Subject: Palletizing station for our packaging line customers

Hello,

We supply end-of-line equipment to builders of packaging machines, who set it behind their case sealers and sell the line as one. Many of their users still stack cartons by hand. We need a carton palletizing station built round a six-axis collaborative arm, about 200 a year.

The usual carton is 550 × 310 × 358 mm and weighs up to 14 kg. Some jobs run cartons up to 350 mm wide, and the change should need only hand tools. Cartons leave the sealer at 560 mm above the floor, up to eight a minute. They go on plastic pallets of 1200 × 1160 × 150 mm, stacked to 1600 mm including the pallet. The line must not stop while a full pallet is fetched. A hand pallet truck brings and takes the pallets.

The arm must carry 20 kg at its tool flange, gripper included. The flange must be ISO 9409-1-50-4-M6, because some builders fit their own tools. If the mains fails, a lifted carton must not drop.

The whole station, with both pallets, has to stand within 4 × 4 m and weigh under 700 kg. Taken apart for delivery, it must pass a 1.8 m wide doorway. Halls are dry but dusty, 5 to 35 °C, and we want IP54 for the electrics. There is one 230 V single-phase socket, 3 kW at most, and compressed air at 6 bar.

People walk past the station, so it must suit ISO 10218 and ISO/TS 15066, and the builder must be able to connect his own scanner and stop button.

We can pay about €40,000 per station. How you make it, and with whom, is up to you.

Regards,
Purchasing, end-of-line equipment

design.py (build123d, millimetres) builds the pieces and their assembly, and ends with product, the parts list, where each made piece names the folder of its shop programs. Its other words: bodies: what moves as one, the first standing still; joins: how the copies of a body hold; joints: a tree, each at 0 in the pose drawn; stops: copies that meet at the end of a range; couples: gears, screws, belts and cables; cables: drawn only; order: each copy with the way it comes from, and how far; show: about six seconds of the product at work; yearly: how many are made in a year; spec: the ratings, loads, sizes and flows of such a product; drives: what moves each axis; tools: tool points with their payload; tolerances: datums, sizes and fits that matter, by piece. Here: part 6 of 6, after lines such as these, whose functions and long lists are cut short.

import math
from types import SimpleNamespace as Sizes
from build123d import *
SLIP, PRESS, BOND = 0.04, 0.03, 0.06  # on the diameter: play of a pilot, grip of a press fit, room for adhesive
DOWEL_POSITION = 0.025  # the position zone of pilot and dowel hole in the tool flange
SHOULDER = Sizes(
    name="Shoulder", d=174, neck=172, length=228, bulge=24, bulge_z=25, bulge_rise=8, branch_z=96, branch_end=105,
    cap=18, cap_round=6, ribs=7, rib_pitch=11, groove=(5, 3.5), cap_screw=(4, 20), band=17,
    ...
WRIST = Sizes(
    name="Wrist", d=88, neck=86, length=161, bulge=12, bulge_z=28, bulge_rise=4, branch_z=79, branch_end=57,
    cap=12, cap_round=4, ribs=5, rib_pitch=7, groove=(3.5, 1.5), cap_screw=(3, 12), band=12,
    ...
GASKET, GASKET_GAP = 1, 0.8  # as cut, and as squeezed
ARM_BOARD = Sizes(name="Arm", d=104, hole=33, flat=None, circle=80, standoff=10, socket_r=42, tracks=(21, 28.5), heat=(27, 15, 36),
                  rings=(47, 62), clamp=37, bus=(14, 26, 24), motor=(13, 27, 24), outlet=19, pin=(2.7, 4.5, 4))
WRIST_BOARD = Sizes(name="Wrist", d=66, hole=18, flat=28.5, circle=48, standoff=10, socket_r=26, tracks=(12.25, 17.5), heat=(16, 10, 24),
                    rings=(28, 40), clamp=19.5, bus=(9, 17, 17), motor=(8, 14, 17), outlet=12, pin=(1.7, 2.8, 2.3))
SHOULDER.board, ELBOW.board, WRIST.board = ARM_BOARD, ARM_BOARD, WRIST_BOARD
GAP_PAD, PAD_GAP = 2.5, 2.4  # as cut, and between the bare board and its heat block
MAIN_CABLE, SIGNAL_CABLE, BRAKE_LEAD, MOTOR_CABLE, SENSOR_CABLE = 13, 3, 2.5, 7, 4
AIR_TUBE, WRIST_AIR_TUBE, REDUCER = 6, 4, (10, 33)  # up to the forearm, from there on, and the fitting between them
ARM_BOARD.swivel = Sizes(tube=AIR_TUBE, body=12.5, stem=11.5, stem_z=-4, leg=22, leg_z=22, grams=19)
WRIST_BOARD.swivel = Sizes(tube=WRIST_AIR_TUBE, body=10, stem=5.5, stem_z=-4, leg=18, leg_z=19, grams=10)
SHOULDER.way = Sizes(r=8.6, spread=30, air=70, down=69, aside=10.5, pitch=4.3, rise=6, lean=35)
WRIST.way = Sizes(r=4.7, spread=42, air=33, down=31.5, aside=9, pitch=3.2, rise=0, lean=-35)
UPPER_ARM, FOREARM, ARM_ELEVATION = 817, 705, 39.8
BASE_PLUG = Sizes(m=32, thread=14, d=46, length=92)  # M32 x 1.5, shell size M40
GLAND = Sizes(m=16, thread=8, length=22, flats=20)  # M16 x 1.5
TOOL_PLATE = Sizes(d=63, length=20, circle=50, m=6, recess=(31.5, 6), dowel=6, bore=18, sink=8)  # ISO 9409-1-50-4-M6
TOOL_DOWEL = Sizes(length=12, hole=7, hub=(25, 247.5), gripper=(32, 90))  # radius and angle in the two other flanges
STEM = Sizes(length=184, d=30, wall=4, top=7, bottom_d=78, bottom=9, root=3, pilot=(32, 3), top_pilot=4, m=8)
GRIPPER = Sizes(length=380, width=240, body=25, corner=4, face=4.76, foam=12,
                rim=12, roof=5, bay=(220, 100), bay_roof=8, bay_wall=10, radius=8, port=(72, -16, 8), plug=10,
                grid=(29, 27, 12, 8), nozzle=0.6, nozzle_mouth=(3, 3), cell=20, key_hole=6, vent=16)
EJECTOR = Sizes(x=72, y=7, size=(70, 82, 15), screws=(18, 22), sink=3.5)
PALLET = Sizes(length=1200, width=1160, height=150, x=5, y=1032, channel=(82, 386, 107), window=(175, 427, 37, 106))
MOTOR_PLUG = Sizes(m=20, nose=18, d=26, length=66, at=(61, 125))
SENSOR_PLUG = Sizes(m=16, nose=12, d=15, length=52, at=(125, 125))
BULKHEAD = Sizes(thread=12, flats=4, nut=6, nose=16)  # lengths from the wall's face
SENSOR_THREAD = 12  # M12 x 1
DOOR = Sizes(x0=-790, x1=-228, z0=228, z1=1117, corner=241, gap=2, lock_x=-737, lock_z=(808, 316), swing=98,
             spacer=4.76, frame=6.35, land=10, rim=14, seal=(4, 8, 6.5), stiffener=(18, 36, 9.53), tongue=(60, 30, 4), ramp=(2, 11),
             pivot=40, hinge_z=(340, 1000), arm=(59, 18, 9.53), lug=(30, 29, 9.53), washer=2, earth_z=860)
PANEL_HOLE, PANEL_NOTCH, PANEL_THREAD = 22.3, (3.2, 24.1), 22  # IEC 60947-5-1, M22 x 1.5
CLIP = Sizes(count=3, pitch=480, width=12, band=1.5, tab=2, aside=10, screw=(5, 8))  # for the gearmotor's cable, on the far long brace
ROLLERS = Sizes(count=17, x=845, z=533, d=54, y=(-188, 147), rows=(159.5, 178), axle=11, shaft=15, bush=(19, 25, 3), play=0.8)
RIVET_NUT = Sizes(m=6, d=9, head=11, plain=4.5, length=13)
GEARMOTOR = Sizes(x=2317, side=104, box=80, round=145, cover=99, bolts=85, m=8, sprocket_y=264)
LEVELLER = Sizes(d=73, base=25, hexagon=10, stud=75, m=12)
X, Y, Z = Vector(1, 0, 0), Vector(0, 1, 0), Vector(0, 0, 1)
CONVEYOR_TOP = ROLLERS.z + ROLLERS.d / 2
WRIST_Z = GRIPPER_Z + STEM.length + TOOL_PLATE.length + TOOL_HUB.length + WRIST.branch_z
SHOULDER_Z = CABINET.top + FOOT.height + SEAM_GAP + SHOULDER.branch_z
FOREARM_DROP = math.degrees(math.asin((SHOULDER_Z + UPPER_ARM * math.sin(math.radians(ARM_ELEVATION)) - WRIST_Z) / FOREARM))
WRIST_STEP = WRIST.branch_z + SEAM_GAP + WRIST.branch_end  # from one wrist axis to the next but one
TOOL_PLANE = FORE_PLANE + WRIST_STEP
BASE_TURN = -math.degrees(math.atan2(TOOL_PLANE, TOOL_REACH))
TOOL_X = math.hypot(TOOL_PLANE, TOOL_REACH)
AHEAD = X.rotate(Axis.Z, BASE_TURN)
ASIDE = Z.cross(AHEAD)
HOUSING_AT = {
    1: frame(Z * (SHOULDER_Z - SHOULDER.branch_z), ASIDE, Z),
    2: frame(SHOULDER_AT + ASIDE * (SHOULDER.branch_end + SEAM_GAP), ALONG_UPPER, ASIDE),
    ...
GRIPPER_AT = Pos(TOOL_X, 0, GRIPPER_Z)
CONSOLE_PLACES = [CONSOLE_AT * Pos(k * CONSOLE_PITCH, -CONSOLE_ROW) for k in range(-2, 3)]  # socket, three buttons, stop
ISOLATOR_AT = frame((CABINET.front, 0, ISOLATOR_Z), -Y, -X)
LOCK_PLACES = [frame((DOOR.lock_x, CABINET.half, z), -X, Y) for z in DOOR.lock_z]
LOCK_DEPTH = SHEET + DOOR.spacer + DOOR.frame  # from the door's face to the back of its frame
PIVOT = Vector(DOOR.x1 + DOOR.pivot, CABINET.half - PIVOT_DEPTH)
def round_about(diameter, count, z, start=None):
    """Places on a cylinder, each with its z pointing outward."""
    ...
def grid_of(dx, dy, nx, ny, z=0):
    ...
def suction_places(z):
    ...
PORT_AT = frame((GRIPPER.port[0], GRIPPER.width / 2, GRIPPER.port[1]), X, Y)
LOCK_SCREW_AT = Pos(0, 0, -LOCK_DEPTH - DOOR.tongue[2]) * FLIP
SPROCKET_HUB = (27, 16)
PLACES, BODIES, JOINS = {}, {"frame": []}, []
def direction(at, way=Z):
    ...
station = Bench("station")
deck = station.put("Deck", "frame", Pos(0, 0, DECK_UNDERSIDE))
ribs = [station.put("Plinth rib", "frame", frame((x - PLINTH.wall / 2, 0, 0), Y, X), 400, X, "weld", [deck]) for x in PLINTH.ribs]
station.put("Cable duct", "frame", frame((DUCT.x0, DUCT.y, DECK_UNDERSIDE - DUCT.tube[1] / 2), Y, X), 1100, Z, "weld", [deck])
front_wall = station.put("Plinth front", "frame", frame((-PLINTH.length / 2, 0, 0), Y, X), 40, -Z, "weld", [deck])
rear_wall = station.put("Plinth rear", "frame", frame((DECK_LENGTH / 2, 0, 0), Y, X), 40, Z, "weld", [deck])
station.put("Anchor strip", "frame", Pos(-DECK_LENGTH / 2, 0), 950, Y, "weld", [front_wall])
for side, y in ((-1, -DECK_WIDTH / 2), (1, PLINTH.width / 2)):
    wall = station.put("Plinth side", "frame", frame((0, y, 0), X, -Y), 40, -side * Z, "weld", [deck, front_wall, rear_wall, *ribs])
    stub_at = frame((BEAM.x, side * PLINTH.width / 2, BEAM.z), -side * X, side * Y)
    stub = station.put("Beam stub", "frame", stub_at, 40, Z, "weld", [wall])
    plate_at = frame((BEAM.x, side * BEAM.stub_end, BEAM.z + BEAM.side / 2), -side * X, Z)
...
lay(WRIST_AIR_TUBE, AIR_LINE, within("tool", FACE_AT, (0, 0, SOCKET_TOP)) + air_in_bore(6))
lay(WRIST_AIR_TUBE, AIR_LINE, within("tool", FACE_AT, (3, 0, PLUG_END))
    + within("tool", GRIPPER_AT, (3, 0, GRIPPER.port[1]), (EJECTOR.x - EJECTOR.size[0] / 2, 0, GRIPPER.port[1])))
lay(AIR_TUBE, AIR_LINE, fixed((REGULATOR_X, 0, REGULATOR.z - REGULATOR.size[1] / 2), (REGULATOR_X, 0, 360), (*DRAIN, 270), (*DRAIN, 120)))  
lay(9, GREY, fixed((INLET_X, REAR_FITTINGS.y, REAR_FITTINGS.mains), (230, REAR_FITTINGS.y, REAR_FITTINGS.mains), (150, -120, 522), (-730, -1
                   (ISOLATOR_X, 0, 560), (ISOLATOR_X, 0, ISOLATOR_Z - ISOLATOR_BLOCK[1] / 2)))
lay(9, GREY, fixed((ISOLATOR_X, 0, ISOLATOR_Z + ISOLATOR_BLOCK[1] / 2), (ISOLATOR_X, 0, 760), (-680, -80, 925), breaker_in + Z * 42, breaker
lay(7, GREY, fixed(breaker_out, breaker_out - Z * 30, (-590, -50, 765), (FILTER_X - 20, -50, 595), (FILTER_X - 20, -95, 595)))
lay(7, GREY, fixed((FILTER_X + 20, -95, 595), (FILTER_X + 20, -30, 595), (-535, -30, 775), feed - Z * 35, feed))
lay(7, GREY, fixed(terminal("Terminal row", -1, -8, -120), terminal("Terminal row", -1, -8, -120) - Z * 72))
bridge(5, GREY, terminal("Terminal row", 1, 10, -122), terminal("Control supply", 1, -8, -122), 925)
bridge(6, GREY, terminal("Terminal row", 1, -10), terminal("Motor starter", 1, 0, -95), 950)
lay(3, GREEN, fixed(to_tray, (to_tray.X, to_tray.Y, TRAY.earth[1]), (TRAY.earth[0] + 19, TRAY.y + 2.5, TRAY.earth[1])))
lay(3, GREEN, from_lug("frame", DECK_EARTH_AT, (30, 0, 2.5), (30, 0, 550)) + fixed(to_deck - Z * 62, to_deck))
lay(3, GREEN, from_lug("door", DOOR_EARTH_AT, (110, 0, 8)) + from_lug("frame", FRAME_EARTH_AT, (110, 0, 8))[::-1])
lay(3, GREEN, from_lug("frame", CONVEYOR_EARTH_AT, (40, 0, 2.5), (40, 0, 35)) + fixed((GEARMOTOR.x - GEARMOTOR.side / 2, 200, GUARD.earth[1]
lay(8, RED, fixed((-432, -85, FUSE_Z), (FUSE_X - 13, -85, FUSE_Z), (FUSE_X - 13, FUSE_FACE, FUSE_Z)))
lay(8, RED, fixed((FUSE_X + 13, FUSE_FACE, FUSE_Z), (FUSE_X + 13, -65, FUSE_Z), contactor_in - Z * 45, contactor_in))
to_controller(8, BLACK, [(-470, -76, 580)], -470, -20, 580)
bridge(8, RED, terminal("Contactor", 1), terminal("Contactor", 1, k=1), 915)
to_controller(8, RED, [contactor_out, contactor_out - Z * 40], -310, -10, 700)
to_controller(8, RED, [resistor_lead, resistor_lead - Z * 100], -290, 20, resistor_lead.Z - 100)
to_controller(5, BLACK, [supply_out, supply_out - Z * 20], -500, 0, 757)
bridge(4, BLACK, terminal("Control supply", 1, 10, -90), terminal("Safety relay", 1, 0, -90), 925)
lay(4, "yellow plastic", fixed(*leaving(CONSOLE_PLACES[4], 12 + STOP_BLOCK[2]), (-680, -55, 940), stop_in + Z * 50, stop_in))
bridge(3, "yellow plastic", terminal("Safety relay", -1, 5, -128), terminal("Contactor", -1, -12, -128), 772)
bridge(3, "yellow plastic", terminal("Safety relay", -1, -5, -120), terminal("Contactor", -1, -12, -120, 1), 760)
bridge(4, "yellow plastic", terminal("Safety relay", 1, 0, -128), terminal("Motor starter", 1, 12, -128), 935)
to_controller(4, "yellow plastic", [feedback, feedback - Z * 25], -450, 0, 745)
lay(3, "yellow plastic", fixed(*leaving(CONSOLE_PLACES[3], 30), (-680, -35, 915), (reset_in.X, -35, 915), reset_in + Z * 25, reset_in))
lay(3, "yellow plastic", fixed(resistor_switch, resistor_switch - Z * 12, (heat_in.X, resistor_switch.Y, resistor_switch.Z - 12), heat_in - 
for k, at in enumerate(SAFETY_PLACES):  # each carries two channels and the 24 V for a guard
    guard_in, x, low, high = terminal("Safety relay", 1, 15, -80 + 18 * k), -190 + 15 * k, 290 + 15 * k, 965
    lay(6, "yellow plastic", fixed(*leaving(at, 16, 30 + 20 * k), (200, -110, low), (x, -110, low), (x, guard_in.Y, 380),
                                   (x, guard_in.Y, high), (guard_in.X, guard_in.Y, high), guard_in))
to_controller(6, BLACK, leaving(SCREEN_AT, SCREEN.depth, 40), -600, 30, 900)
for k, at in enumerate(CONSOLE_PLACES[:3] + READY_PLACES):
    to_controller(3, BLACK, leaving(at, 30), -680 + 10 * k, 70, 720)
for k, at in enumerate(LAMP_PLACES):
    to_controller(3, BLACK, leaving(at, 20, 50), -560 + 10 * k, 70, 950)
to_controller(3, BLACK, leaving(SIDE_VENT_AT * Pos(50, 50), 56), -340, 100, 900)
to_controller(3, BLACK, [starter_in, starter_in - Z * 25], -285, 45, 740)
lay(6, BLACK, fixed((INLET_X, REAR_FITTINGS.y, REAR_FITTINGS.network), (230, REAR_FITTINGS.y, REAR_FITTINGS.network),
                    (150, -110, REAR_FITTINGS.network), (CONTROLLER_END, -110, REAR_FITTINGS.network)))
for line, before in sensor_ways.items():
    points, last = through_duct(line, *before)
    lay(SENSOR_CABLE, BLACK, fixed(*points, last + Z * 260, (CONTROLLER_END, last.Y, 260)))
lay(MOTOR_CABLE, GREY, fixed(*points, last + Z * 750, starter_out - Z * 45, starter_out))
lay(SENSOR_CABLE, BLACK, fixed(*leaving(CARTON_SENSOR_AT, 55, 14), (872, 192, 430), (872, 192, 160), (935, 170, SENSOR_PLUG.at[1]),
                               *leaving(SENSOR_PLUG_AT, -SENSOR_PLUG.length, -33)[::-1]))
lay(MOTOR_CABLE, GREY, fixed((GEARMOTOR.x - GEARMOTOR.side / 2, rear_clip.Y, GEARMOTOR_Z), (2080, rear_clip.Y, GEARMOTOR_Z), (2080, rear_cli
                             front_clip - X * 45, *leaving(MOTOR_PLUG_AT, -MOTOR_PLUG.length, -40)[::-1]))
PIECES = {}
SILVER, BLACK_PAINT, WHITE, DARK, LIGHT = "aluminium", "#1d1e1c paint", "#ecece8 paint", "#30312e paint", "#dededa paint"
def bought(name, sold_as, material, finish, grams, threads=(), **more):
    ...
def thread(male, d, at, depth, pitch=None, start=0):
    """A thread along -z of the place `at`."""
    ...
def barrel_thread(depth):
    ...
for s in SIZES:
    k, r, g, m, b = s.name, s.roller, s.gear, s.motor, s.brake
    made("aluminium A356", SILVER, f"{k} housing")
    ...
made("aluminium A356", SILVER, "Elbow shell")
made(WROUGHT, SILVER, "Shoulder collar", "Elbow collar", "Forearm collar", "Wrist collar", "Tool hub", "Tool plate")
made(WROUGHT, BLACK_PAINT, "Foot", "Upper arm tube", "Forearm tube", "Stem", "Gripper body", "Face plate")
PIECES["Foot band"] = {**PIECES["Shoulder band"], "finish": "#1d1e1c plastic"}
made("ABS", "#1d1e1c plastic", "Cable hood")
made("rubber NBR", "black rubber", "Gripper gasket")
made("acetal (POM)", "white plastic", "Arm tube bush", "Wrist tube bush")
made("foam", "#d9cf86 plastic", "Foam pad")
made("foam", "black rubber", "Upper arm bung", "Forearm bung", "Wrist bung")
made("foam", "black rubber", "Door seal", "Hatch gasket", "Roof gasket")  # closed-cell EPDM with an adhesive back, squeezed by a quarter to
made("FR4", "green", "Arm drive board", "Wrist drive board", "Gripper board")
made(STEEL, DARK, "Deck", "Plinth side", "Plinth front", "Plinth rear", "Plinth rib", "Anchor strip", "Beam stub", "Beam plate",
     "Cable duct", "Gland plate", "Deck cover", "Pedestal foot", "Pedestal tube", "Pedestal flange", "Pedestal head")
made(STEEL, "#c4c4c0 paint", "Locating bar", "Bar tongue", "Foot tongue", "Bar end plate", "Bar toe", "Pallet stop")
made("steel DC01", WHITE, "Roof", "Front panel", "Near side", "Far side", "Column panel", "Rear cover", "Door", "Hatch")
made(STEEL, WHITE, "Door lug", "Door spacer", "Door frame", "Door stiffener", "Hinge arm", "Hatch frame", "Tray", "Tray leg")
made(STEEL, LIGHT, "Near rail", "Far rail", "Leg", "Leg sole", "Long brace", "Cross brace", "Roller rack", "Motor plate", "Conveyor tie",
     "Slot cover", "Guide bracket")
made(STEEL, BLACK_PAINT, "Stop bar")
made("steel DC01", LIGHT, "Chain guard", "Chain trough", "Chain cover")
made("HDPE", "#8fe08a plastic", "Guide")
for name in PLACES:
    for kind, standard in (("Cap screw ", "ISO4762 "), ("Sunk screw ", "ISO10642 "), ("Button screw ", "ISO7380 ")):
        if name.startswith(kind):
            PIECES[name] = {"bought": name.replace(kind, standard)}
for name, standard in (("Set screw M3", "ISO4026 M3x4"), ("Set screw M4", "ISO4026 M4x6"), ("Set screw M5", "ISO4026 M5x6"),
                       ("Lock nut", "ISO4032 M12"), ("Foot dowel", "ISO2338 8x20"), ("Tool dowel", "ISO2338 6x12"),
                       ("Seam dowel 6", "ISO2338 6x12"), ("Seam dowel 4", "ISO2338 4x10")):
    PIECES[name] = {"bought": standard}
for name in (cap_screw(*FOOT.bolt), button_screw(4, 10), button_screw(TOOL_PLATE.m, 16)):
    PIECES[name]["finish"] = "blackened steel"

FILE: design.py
for board, bus_amps, amps in ((ARM_BOARD, 60, SHOULDER.motor.peak_amps), (WRIST_BOARD, 30, WRIST.motor.peak_amps)):
    bought(f"{board.name} standoff", f"male-female hexagon standoff M3 x {board.standoff} + 6, 5.5 across flats, brass", "brass", "brass", board.standoff / 5,
           [thread(True, 3, Location(), 6, start=0.75), thread(False, 3, Pos(0, 0, board.standoff), 6)])
    bought(f"{board.name} bus plug", f"keyed board socket with latched angle plug and strain relief, 2 power poles {bus_amps} A and 4 signal poles",
           "pa6", "white plastic", round(math.prod(board.bus) * 0.0022))
    bought(f"{board.name} gap pad", f"soft thermal gap pad, 6 W/m K, {board.heat[1]} x {board.heat[2]} x {GAP_PAD}", "silicone", "#8a94a0 plastic",
           round(board.heat[1] * board.heat[2] * GAP_PAD * 0.003, 1))
    bought(f"{board.name} motor plug", f"keyed board socket with angle plug, 3 power poles {amps} A peak and 2 signal poles", "pa6", "yellow plastic",
           round(math.prod(board.motor) * 0.0024))
    bought(f"{board.name} swivel", f"rotary elbow on ball bearings for {board.swivel.tube} mm air tube, 10 bar, with mounting lug", "brass", "nickel",
           board.swivel.grams)
bought("Air reducer", f"straight push-in reducer, {AIR_TUBE} to {WRIST_AIR_TUBE} mm tube, 10 bar", "PBT", "black plastic", 4)
bought("Brake plug", "keyed board socket with plug, 2 poles 2 A", "pa6", "white plastic", 0.4)
bought("Gripper plug", "keyed board socket with plug, 6 poles 2 A", "pa6", "white plastic", 1.2)
bought("Read head", "magnetic encoder read head, absolute 19 bit, 3.3 V, with non-volatile turn counter", "plastic", "black plastic", 0.3)
bought("Base plug", "circular power connector M40 with plug, thread M32 x 1.5, 2 power poles 70 A, 4 signal poles and earth", "zinc", "nickel", 480,
       [thread(True, BASE_PLUG.m, Location(), BASE_PLUG.thread, 1.5)])
bought("Wrist fuse", "fuse block with four terminals and a blade fuse 20 A, 58 V DC", "pa6", "black plastic", 22)
sold_as = "push-in hybrid coupling, 4 contacts 2 A and one air passage for 4 mm tube, 10 bar"
bought("Tool socket", sold_as, "PBT", "black plastic", 8)
bought("Tool plug", sold_as, "PBT", "black plastic", 13)
bought("Ejector", "flat two-stage vacuum ejector, 5 bar, 85 % vacuum, 100 l/min for 45 l/min of air, with normally open vacuum valve and "
       "normally closed blow-off valve 24 V 1.3 W, and pressure switch", "pa6", "grey plastic", 220)
bought("Gauge plug", "screw plug M10 x 1, with sealant", "steel", "blackened steel", 4, [thread(True, GRIPPER.plug, Location(), 8, 1)])
bought("Silencer", "flush sintered silencer M16 x 1.5", "sintered bronze", "blackened steel", 9,
       [thread(True, GRIPPER.vent, Location(), GRIPPER.bay_roof, 1.5)])

bought("Controller", "robot controller 410 x 307 x 235, 24 V, with brake chopper 54 V 80 A, CAN, 16 inputs and 16 outputs, "
       "safety-rated speed limit", "steel", "dark grey paint", 18000)
bought("Drive supply", "enclosed power supply 230 V to 48 V 3000 W, 62 A, with its own fans", "aluminium", "aluminium", 4000)
bought("Control supply", "rail power supply 230 V to 24 V 240 W, 10 A", "aluminium", "aluminium", 750)
bought("Mains filter", "mains filter 250 V 20 A", "steel", "zinc steel", 350)
bought("Braking resistor", "braking resistor 0.82 ohm 500 W, 4 kW for 5 s, aluminium clad, with thermal switch 150 C", "aluminium", "aluminium", 900)
bought("Drive fuse", "fuse holder with a bolt-down fuse 50 A, 80 V DC", "pa6", "black plastic", 70)
bought("Air regulator", "air filter and regulator G1/4, 10 bar, with automatic drain and bracket", "aluminium", "dark grey paint", 320)
bought("Circuit breaker", "circuit breaker 2-pole C16, 230 V, with rail clip", "pa6", "white plastic", 240)
bought("Terminal row", "distribution terminal block L, N, PE, 32 A, with rail clip", "pa6", "grey plastic", 150)
bought("Safety relay", "configurable safety relay, 4 inputs of 2 channels, monitored reset, 24 V, delayed contacts, with rail clip",
       "pa6", "yellow plastic", 330)
bought("Contactor", "DC contactor 80 A, coil 24 V, mirror contact, with rail clip", "pa6", "grey plastic", 480)
bought("Motor starter", "motor starter 230 V 0.4 kW with overload relay, input 24 V, with rail clip", "pa6", "grey plastic", 400)
bought("Mounting rail", "top-hat rail EN 60715 35 x 7.5 x 420", "steel", "zinc steel", 140)
bought("Earth lug", "ring terminal M4, 2.5 mm2", "copper", "tin", 1.5)
bought("Light sensor", "diffuse photoelectric sensor M12, 24 V, 100 mm, with plug", "brass", "nickel", 25, [thread(True, SENSOR_THREAD, Location(), 45, 1)])
bought("Touchscreen", "touch panel 10 inch, 24 V 12 W, with spring clips", "glass", "#3a3c3a plastic", 1100)
bought("Push button", "stainless push button with conical bezel, hole 22, momentary, 24 V 2 A", "stainless steel", "stainless steel", 35, barrel_thread(30))
bought("Data socket", "USB panel socket 22 mm with square lid", "pa6", "black plastic", 18, barrel_thread(30))
bought("Panel nut", "panel nut M22 x 1.5", "brass", "nickel", 9, [thread(False, PANEL_THREAD, Pos(0, 0, 5), 5, 1.5)])
BLOCK_RING = [thread(False, PANEL_THREAD, Location(), 18, 1.5, start=12)]
sold_as = "emergency stop button 22 mm, 32 mm head, twist release, 2 NC"
bought("Stop collar", sold_as, "pa6", "#d8d8d4 plastic", 14, barrel_thread(18))
bought("Stop head", sold_as, "pa6", "red plastic", 14)
bought("Stop contacts", sold_as, "pa6", "grey plastic", 28, BLOCK_RING)
sold_as = "rotary mains isolator 32 A, 2-pole, 0-1, plate 64 x 64"
bought("Isolator plate", sold_as, "pa6", "yellow plastic", 40, barrel_thread(18))
bought("Isolator knob", sold_as, "pa6", "red plastic", 30)
bought("Isolator contacts", sold_as, "pa6", "grey plastic", 130, BLOCK_RING)
sold_as = "dome signal lamp 45 mm, three colours, LED 24 V 2 W"
bought("Lamp base", sold_as, "pa6", "black plastic", 35, barrel_thread(20))
bought("Lamp dome", sold_as, "PC", "#f0f0ee plastic", 15)
bought("Air inlet", "bulkhead air coupling with stop cock, 10 mm tube, 10 bar", "brass", "nickel", 130, barrel_thread(16))
bought("Mains inlet", "circular mains inlet, 4 poles, 250 V 25 A, with cap", "brass", "nickel", 120, barrel_thread(16))
bought("Network inlet", "circular Ethernet socket, with cap", "brass", "nickel", 80, barrel_thread(16))
bought("Safety socket", "M12 panel socket, 8 poles, hole 22, IP67, with bridging plug", "brass", "nickel", 55, barrel_thread(16))
bought("Inlet vent", "snap-in filter vent 150 x 150, IP54", "ABS", "#e4e4da plastic", 130)
sold_as = "snap-in filter fan 150 x 150, IP54, 24 V 6 W, 100 m3/h"
bought("Fan vent", sold_as, "ABS", "#b9b9b6 plastic", 130)
bought("Fan", sold_as, "PBT", "black plastic", 230)
sold_as = "quarter-turn cabinet lock for the 22.5 x 20.1 cut-out, tongue 60 with ramp"
bought("Lock barrel", sold_as, "zinc", BLACK_PAINT, 55, barrel_thread(LOCK_DEPTH - 0.2))
bought("Lock spindle", sold_as, "zinc", BLACK_PAINT, 20, [thread(False, 5, LOCK_SCREW_AT, 10)])
bought("Lock tongue", sold_as, "steel", "zinc steel", 30)
bought("Pivot screw", "shoulder screw 8 x 12, M6, ISO 7379, 12.9", "alloy steel 12.9", "blackened steel", 11, [thread(True, 6, Location(), 11, start=2.6)])
bought("Pivot washer", "nylon washer 8.4 x 16 x 2", "pa6", "white plastic", 0.3)
bought("Roof grommet", "rubber membrane grommet for a 40 mm hole, IP54", "rubber", "black rubber", 6)
bought("Deck grommet", "rubber membrane grommet for a 44 mm hole, IP54", "rubber", "black rubber", 8)
bought("Tube gland", f"cable gland M16 x 1.5, IP68, with an insert for {AIR_TUBE} mm", "pa6", "black plastic", 7,
       [thread(True, GLAND.m, Location(), GLAND.thread, 1.5)])
for kind, plug, poles in (("Motor", MOTOR_PLUG, "3 poles and earth, 250 V 10 A"), ("Sensor", SENSOR_PLUG, "4 poles, 24 V 4 A")):
    nose = Pos(0, 0, BULKHEAD.nose), BULKHEAD.nose - BULKHEAD.nut, 1
    bought(f"{kind} socket", f"keyed bulkhead socket M{plug.nose}, thread M{plug.m} x 1.5, {poles}, IP67", "brass", "nickel", 2 * plug.m,
           [thread(True, plug.m, Location(), BULKHEAD.thread, 1.5), thread(True, plug.nose, *nose)])
    bought(f"{kind} plug", f"keyed cable plug M{plug.nose} with strain relief, {poles}, IP67", "pa6", "black plastic", round(plug.d ** 2 / 12),
           [thread(False, plug.nose, *nose)])
bought("Cable clip", f"rubber-lined P-clip for {MOTOR_CABLE} mm cable, {CLIP.width} wide, DIN 3016", "steel", "zinc steel", 5)
bought("Deck plug", "ribbed hole plug 38 mm, head 45", "LDPE", "#4a4b48 plastic", 9)

sold_as = "conveyor roller 50 x 1.5, rubber-sleeved to 54, two sprockets 06B-12, ball bearings, hexagon axle 11"
bought("Roller", sold_as, "steel", "black rubber", 900)
bought("Roller axle", sold_as, "steel", "zinc steel", 320)
bought("Drive roller", "drive roller 50 x 1.5, rubber-sleeved to 54, two sprockets 06B-12, fixed shaft 15", "steel", "black rubber", 1600)
bought("Bush", "flanged sintered bush 15 x 19, flange 25 x 3", "sintered bronze", "bronze", 11)
bought("Roller chain", "roller chain 06B-1, simplex, 32 pitches", "steel", "grey steel", 125)
bought("Drive chain", "roller chain 06B-1, simplex, 42 pitches", "steel", "grey steel", 165)
bought("Drive sprocket", "sprocket 06B-12, bore 15, with keyway and set screw hole", "steel", "blackened steel", 65,
       [thread(False, 5, round_about(SPROCKET_HUB[0], 1, 5 - SPROCKET_HUB[1], 0)[0], 6)])
sold_as = "gear motor 104 mm, 230 V 200 W, 12.5 to 1, 104 rpm, 15 N m"
bought("Gearmotor", sold_as, "aluminium", BLACK_PAINT, 7200, [thread(False, GEARMOTOR.m, at, 20) for at in grid_of(GEARMOTOR.bolts, GEARMOTOR.bolts, 2, 2)])
bought("Gearmotor shaft", sold_as, "steel", "bright steel", 88)
bought("Levelling foot", "levelling foot M12 x 75, base 73, 500 kg", "steel", "zinc steel", 330,
       [thread(True, LEVELLER.m, Pos(0, 0, LEVELLER.base + LEVELLER.hexagon + LEVELLER.stud), LEVELLER.stud)])
bought("Tube plug", "ribbed tube plug 80 x 40", "LDPE", "#dededa plastic", 12)
bought("Guide spacer", "spacer sleeve 18 x 6.6 x 46", "steel", "zinc steel", 79)
bought("Cover spacer", "spacer washer 18 x 6.6 x 2", "steel", "zinc steel", 3.4)
bought("Guide sleeve", "flanged spacer sleeve 9 x 6.6 x 12.1, flange 13 x 1.5", "steel", "zinc steel", 4)
bought("Drive key", "parallel key DIN 6885 A 5 x 5 x 14", "steel", "bright steel", 2.5)
bought("Rivet nut", "countersunk blind rivet nut M6, hole 9", "steel", "zinc steel", 4,
       [thread(False, RIVET_NUT.m, Location(), RIVET_NUT.length, start=RIVET_NUT.plain)], set=True)
bought("Pallet", "plastic pallet 1200 x 1160 x 150, three runners", "HDPE", "#2c2d2a plastic", 20000, prop=True)
bought("Carton", "carton 550 x 310 x 358", "card", "#c9a877 paint", 600, prop=True)


def hinge(name, base, moves, at, axis, limits=None, **more):
    return {"name": name, "type": "hinge", "on": base, "moves": moves, "at": at, "axis": axis, **({"range": limits} if limits else {}), **more}


# Ranges of the arm alone, less the angle at which each axis stands. The controller keeps it clear of cabinet, conveyor and stacks.
ELBOW_ANGLE = -ARM_ELEVATION - FOREARM_DROP
AXES = {1: (Z, (-360, 360), BASE_TURN, 120), 2: (-ASIDE, (-85, 265), ARM_ELEVATION, 120), 3: (-ASIDE, (-175, 175), ELBOW_ANGLE, 120),
        4: (-ASIDE, (-360, 360), FOREARM_DROP, 120), 5: (AHEAD, (-360, 360), 0, 265), 6: (Z, (-360, 360), -BASE_TURN, 265)}
JOINTS, COUPLES, DRIVES = [], [], []
for n, (axis, limits, angle, speed) in AXES.items():
    s, case, out, _ = ARM[n]
    at, parts = HOUSING_AT[n].position, DRIVE_PARTS[n]
    base, moves = (out, case) if n <= 2 else (case, out)
    JOINTS += [hinge(f"J{n}", base, moves, at, axis, [round(limit - angle, 1) for limit in limits]), hinge(f"J{n} rotor", case, f"J{n} rotor", at, axis)]
    COUPLES.append({"follows": f"J{n} rotor", "drive": f"J{n}", "ratio": s.gear.ratio if n <= 2 else -s.gear.ratio,
                    "between": [parts.generator, parts.flexspline], "unit": True})
    DRIVES.append({"joint": f"J{n}", "by": [parts.stator, parts.rotor], "rated": s.rated, "peak": s.peak, "speed": speed, "brake": True})
JOINTS.append(hinge("conveyor", "frame", "motor shaft", GEARMOTOR_AT.position, -Y))
DRIVES.append({"joint": "conveyor", "by": ["Gearmotor-1", "Gearmotor shaft-1"], "rated": 15, "peak": 20, "speed": 624})
JOINTS += [hinge(body, "frame", body, at.position, -Y) for body, at in zip(ROLLER_BODIES, ROLLER_AT)]
COUPLES.append({"follows": ROLLER_BODIES[-1], "drive": "conveyor", "between": sprockets[::-1], "belt": drive_chain, "ratio": 1})
COUPLES += [{"follows": ROLLER_BODIES[k], "drive": ROLLER_BODIES[k + 1], "between": rollers[k:k + 2], "belt": chains[k], "ratio": 1}
            for k in reversed(range(ROLLERS.count - 1))]
JOINTS += [hinge("door", "frame", "door", PIVOT + Z * DOOR.z0, -Z, [0, DOOR.swing], after={"upper lock": 90, "lower lock": 90}),
           hinge("upper lock", "door", "upper lock", LOCK_PLACES[0].position, Y, [0, 90], holds_by=["Lock spindle-1", "Lock barrel-1"]),
           hinge("lower lock", "door", "lower lock", LOCK_PLACES[1].position, Y, [0, 90], holds_by=["Lock spindle-2", "Lock barrel-2"]),
           hinge("isolator", "frame", "isolator", ISOLATOR_AT.position, -X, [0, 90], holds_by=["Isolator knob-1", "Isolator plate-1"]),
           {"name": "stop button", "type": "slide", "on": "frame", "moves": "stop button", "at": CONSOLE_PLACES[4].position,
            "axis": direction(CONSOLE_PLACES[4], -Z), "range": [0, 4], "holds_by": ["Stop head-1", "Stop collar-1"]}]
JOINTS += [{"name": body, "type": "slide", "on": "frame", "moves": body, "at": at.position, "axis": -X, "range": [0, 1600], "loose": True}
           for body, at in PALLET_AT.items()]  # they only stand on the floor; a truck takes them away


def carrying(x, y, carton_z, turn=0, tilt=0):
    """The six axes that hold the carton's underside at (x, y, carton_z), turned about the upright."""
    reach = math.sqrt(x * x + y * y - TOOL_PLANE ** 2)
    base = math.degrees(math.atan2(y, x) - math.atan2(TOOL_PLANE, reach)) - BASE_TURN
    out, up = reach - WRIST_STEP, WRIST_Z + carton_z - CONVEYOR_TOP - SHOULDER_Z
    elbow = -math.acos((out * out + up * up - UPPER_ARM ** 2 - FOREARM ** 2) / (2 * UPPER_ARM * FOREARM))
    shoulder = math.atan2(up, out) - math.atan2(FOREARM * math.sin(elbow), UPPER_ARM + FOREARM * math.cos(elbow))
    j2, j3 = math.degrees(shoulder) - ARM_ELEVATION, math.degrees(elbow) - ELBOW_ANGLE
    return {f"J{n}": round(angle, 2) for n, angle in enumerate((base, j2, j3, -j2 - j3, tilt, turn - base), 1)}


def dowel_to_pilot(face_z, pilot_d, dowel_z):
    """The limits of one half of the tool flange, so that any gripper goes on any arm."""
    pilot, r = [pilot_d / 2, 0, face_z + STEM.top_pilot / 2], TOOL_PLATE.circle / 2
    return {"general": "ISO 2768-mK", "datums": [[-r, 0, face_z], pilot],
            "features": [{"at": at, "position": DOWEL_POSITION} for at in (pilot, [r, 0, dowel_z])]}


SUCTION_CELL = (GRIPPER_AT * suction_places(-GRIPPER.body - GASKET_GAP - GRIPPER.face - GRIPPER.foam / 2)[0]).position
EJECTOR_MOUTH = (GRIPPER_AT * PORT_AT * Pos(0, 0, EJECTOR.y + EJECTOR.size[1] / 2 - GRIPPER.width / 2)).position

product = {
    "name": "Carton palletizing station with a six-axis collaborative arm",
    "yearly": 200,
    "pieces": PIECES,
    "bodies": BODIES,
    "joins": JOINS,
    "joints": JOINTS,
    "stops": [{"joint": "door", "at": 0, "between": [door, door_seal]}, {"joint": "door", "at": DOOR.swing, "between": [hinge_arms[0], door_frame]}],
    "couples": COUPLES,
    "drives": DRIVES,
    "tolerances": {"Tool plate": dowel_to_pilot(0, TOOL_PLATE.recess[0], TOOL_DOWEL.hole / 2),
                   "Stem": dowel_to_pilot(STEM.length, TOOL_PLATE.recess[0] - SLIP, STEM.length - STEM.top / 2)},
    # The gripper's 4 kg count toward the payload. With 20 kg this far from the flange, the tool works within 30 degrees of plumb.
    # J2 holds it within its rating out to a radius of 1.35 m, and for the seconds of a placing, at 62 % of its peak, at full stretch.
    "tools": [{"on": tool_plate, "at": FACE_AT.position, "payload_kg": 20}],

    # Rails, each with its source and what it feeds:
    #   230 V, 16 A: mains inlet > isolator > breaker > filter > terminals > drive supply, control supply and motor starter.
    #     Cabinet, door, plinth and conveyor each have an earth screw of their own. The starter feeds the gearmotor (1.5 A)
    #     by the grey cable under the deck and the motor plug in the plinth's rear wall.
    #   48 V, 62 A: drive supply > fuse 50 A > two contactors in a row > controller (chopper, braking resistor) > base plug (70 A) >
    #     6 mm2 cores and 60 A plugs to J3 > wrist fuse 20 A > 2.5 mm2 cores and 30 A plugs to J6. A motor's current is not the bus's:
    #     J2 draws about 1 A while it holds its rated torque. The controller plans each move for 40 A in all, and 20 A in the wrist.
    #     Braking from full speed at their rated torques, J1 to J3 return 3.8 kW, which the 0.82 ohm take at 56 V; the boards bear 63.
    #   24 V, 10 A: control supply > safety relay and controller > touchscreen, lamps, fan, buttons, three light sensors, starter, and by
    #     an output limited to 2 A and the bus's orange line the logic of all boards and the gripper.
    # J1 to J3 have an arm drive board each (motor 70 or 50 A peak, red cores of 4 and 2.5 mm2), J4 to J6 a wrist drive board (18 A peak,
    #   1 mm2). Each board also opens its brake from the 48 V (black lead) and then holds it on half the voltage, and reads its thermistor
    #   and the two read heads on its underside, which count the turns. CAN links the boards, and ends in 120 ohm in the controller
    #   and on the gripper board.
    # At its rated torque J2 makes 35 W in its windings and 5 W in its brake, and in work about 30 W more in gear and board. Its housing
    #   and the two links beside it shed 4.4 W/K, so it stands 16 K over the room.
    # The gripper board works the ejector's two valves and reads its pressure switch. The vacuum valve is open without current, so the
    #   carton stays held when the mains fails, as long as there is air.
    # The safety relay (yellow cables) has four inputs: the console's stop button, an outer stop button and a protective stop (scanner or
    #   light curtain) by the two sockets in the rear, and the braking resistor's thermal switch. When one opens, the starter drops at once;
    #   the controller slows the arm, then both contactors drop and the brakes close. Nothing else feeds the 48 V. The 24 V stays on, so
    #   the vacuum holds. The console's third button resets the relay.
    # To free someone, with or without mains, a joint's cap is taken off and its brake's lever is held. J2 and J3 then sink under their
    #   load, so the arm is first slung or propped; the brake shuts as the lever is let go.
    "cables": CABLES,
    "order": station.steps,
    "show": [{"move": {"conveyor": 360}, "seconds": 0.5, "steady": True},
             {"move": carrying(TOOL_X + 4, 0, CONVEYOR_TOP + 30), "seconds": 0.25},
             {"move": carrying(TOOL_X + 4, 0, 700), "seconds": 0.3},
             {"move": carrying(TOOL_X, 0, 1000), "seconds": 0.45},
             {"move": carrying(300, -1000, 900, 90, 12), "seconds": 1.1},
             {"move": carrying(300, -1300, PALLET.height + 1, 90), "seconds": 0.9},
             {"move": carrying(700, -800, 1000, 0), "seconds": 0.8},
             {"move": carrying(300, 1000, 900, -90, -12), "seconds": 1.5},
             {"move": carrying(300, 1300, PALLET.height + 1, -120), "seconds": 0.9}],
    # The flow is the suction from a cell to the ejector; its 0.85 bar lie below the room's pressure
    "spec": {"grams": 617000, "volts": 230, "watts": 2750, "ip": 54,
             "flows": [{"of": "air", "bar": 0.85, "in": SUCTION_CELL, "out": EJECTOR_MOUTH, "bore": GRIPPER.nozzle}]},
}
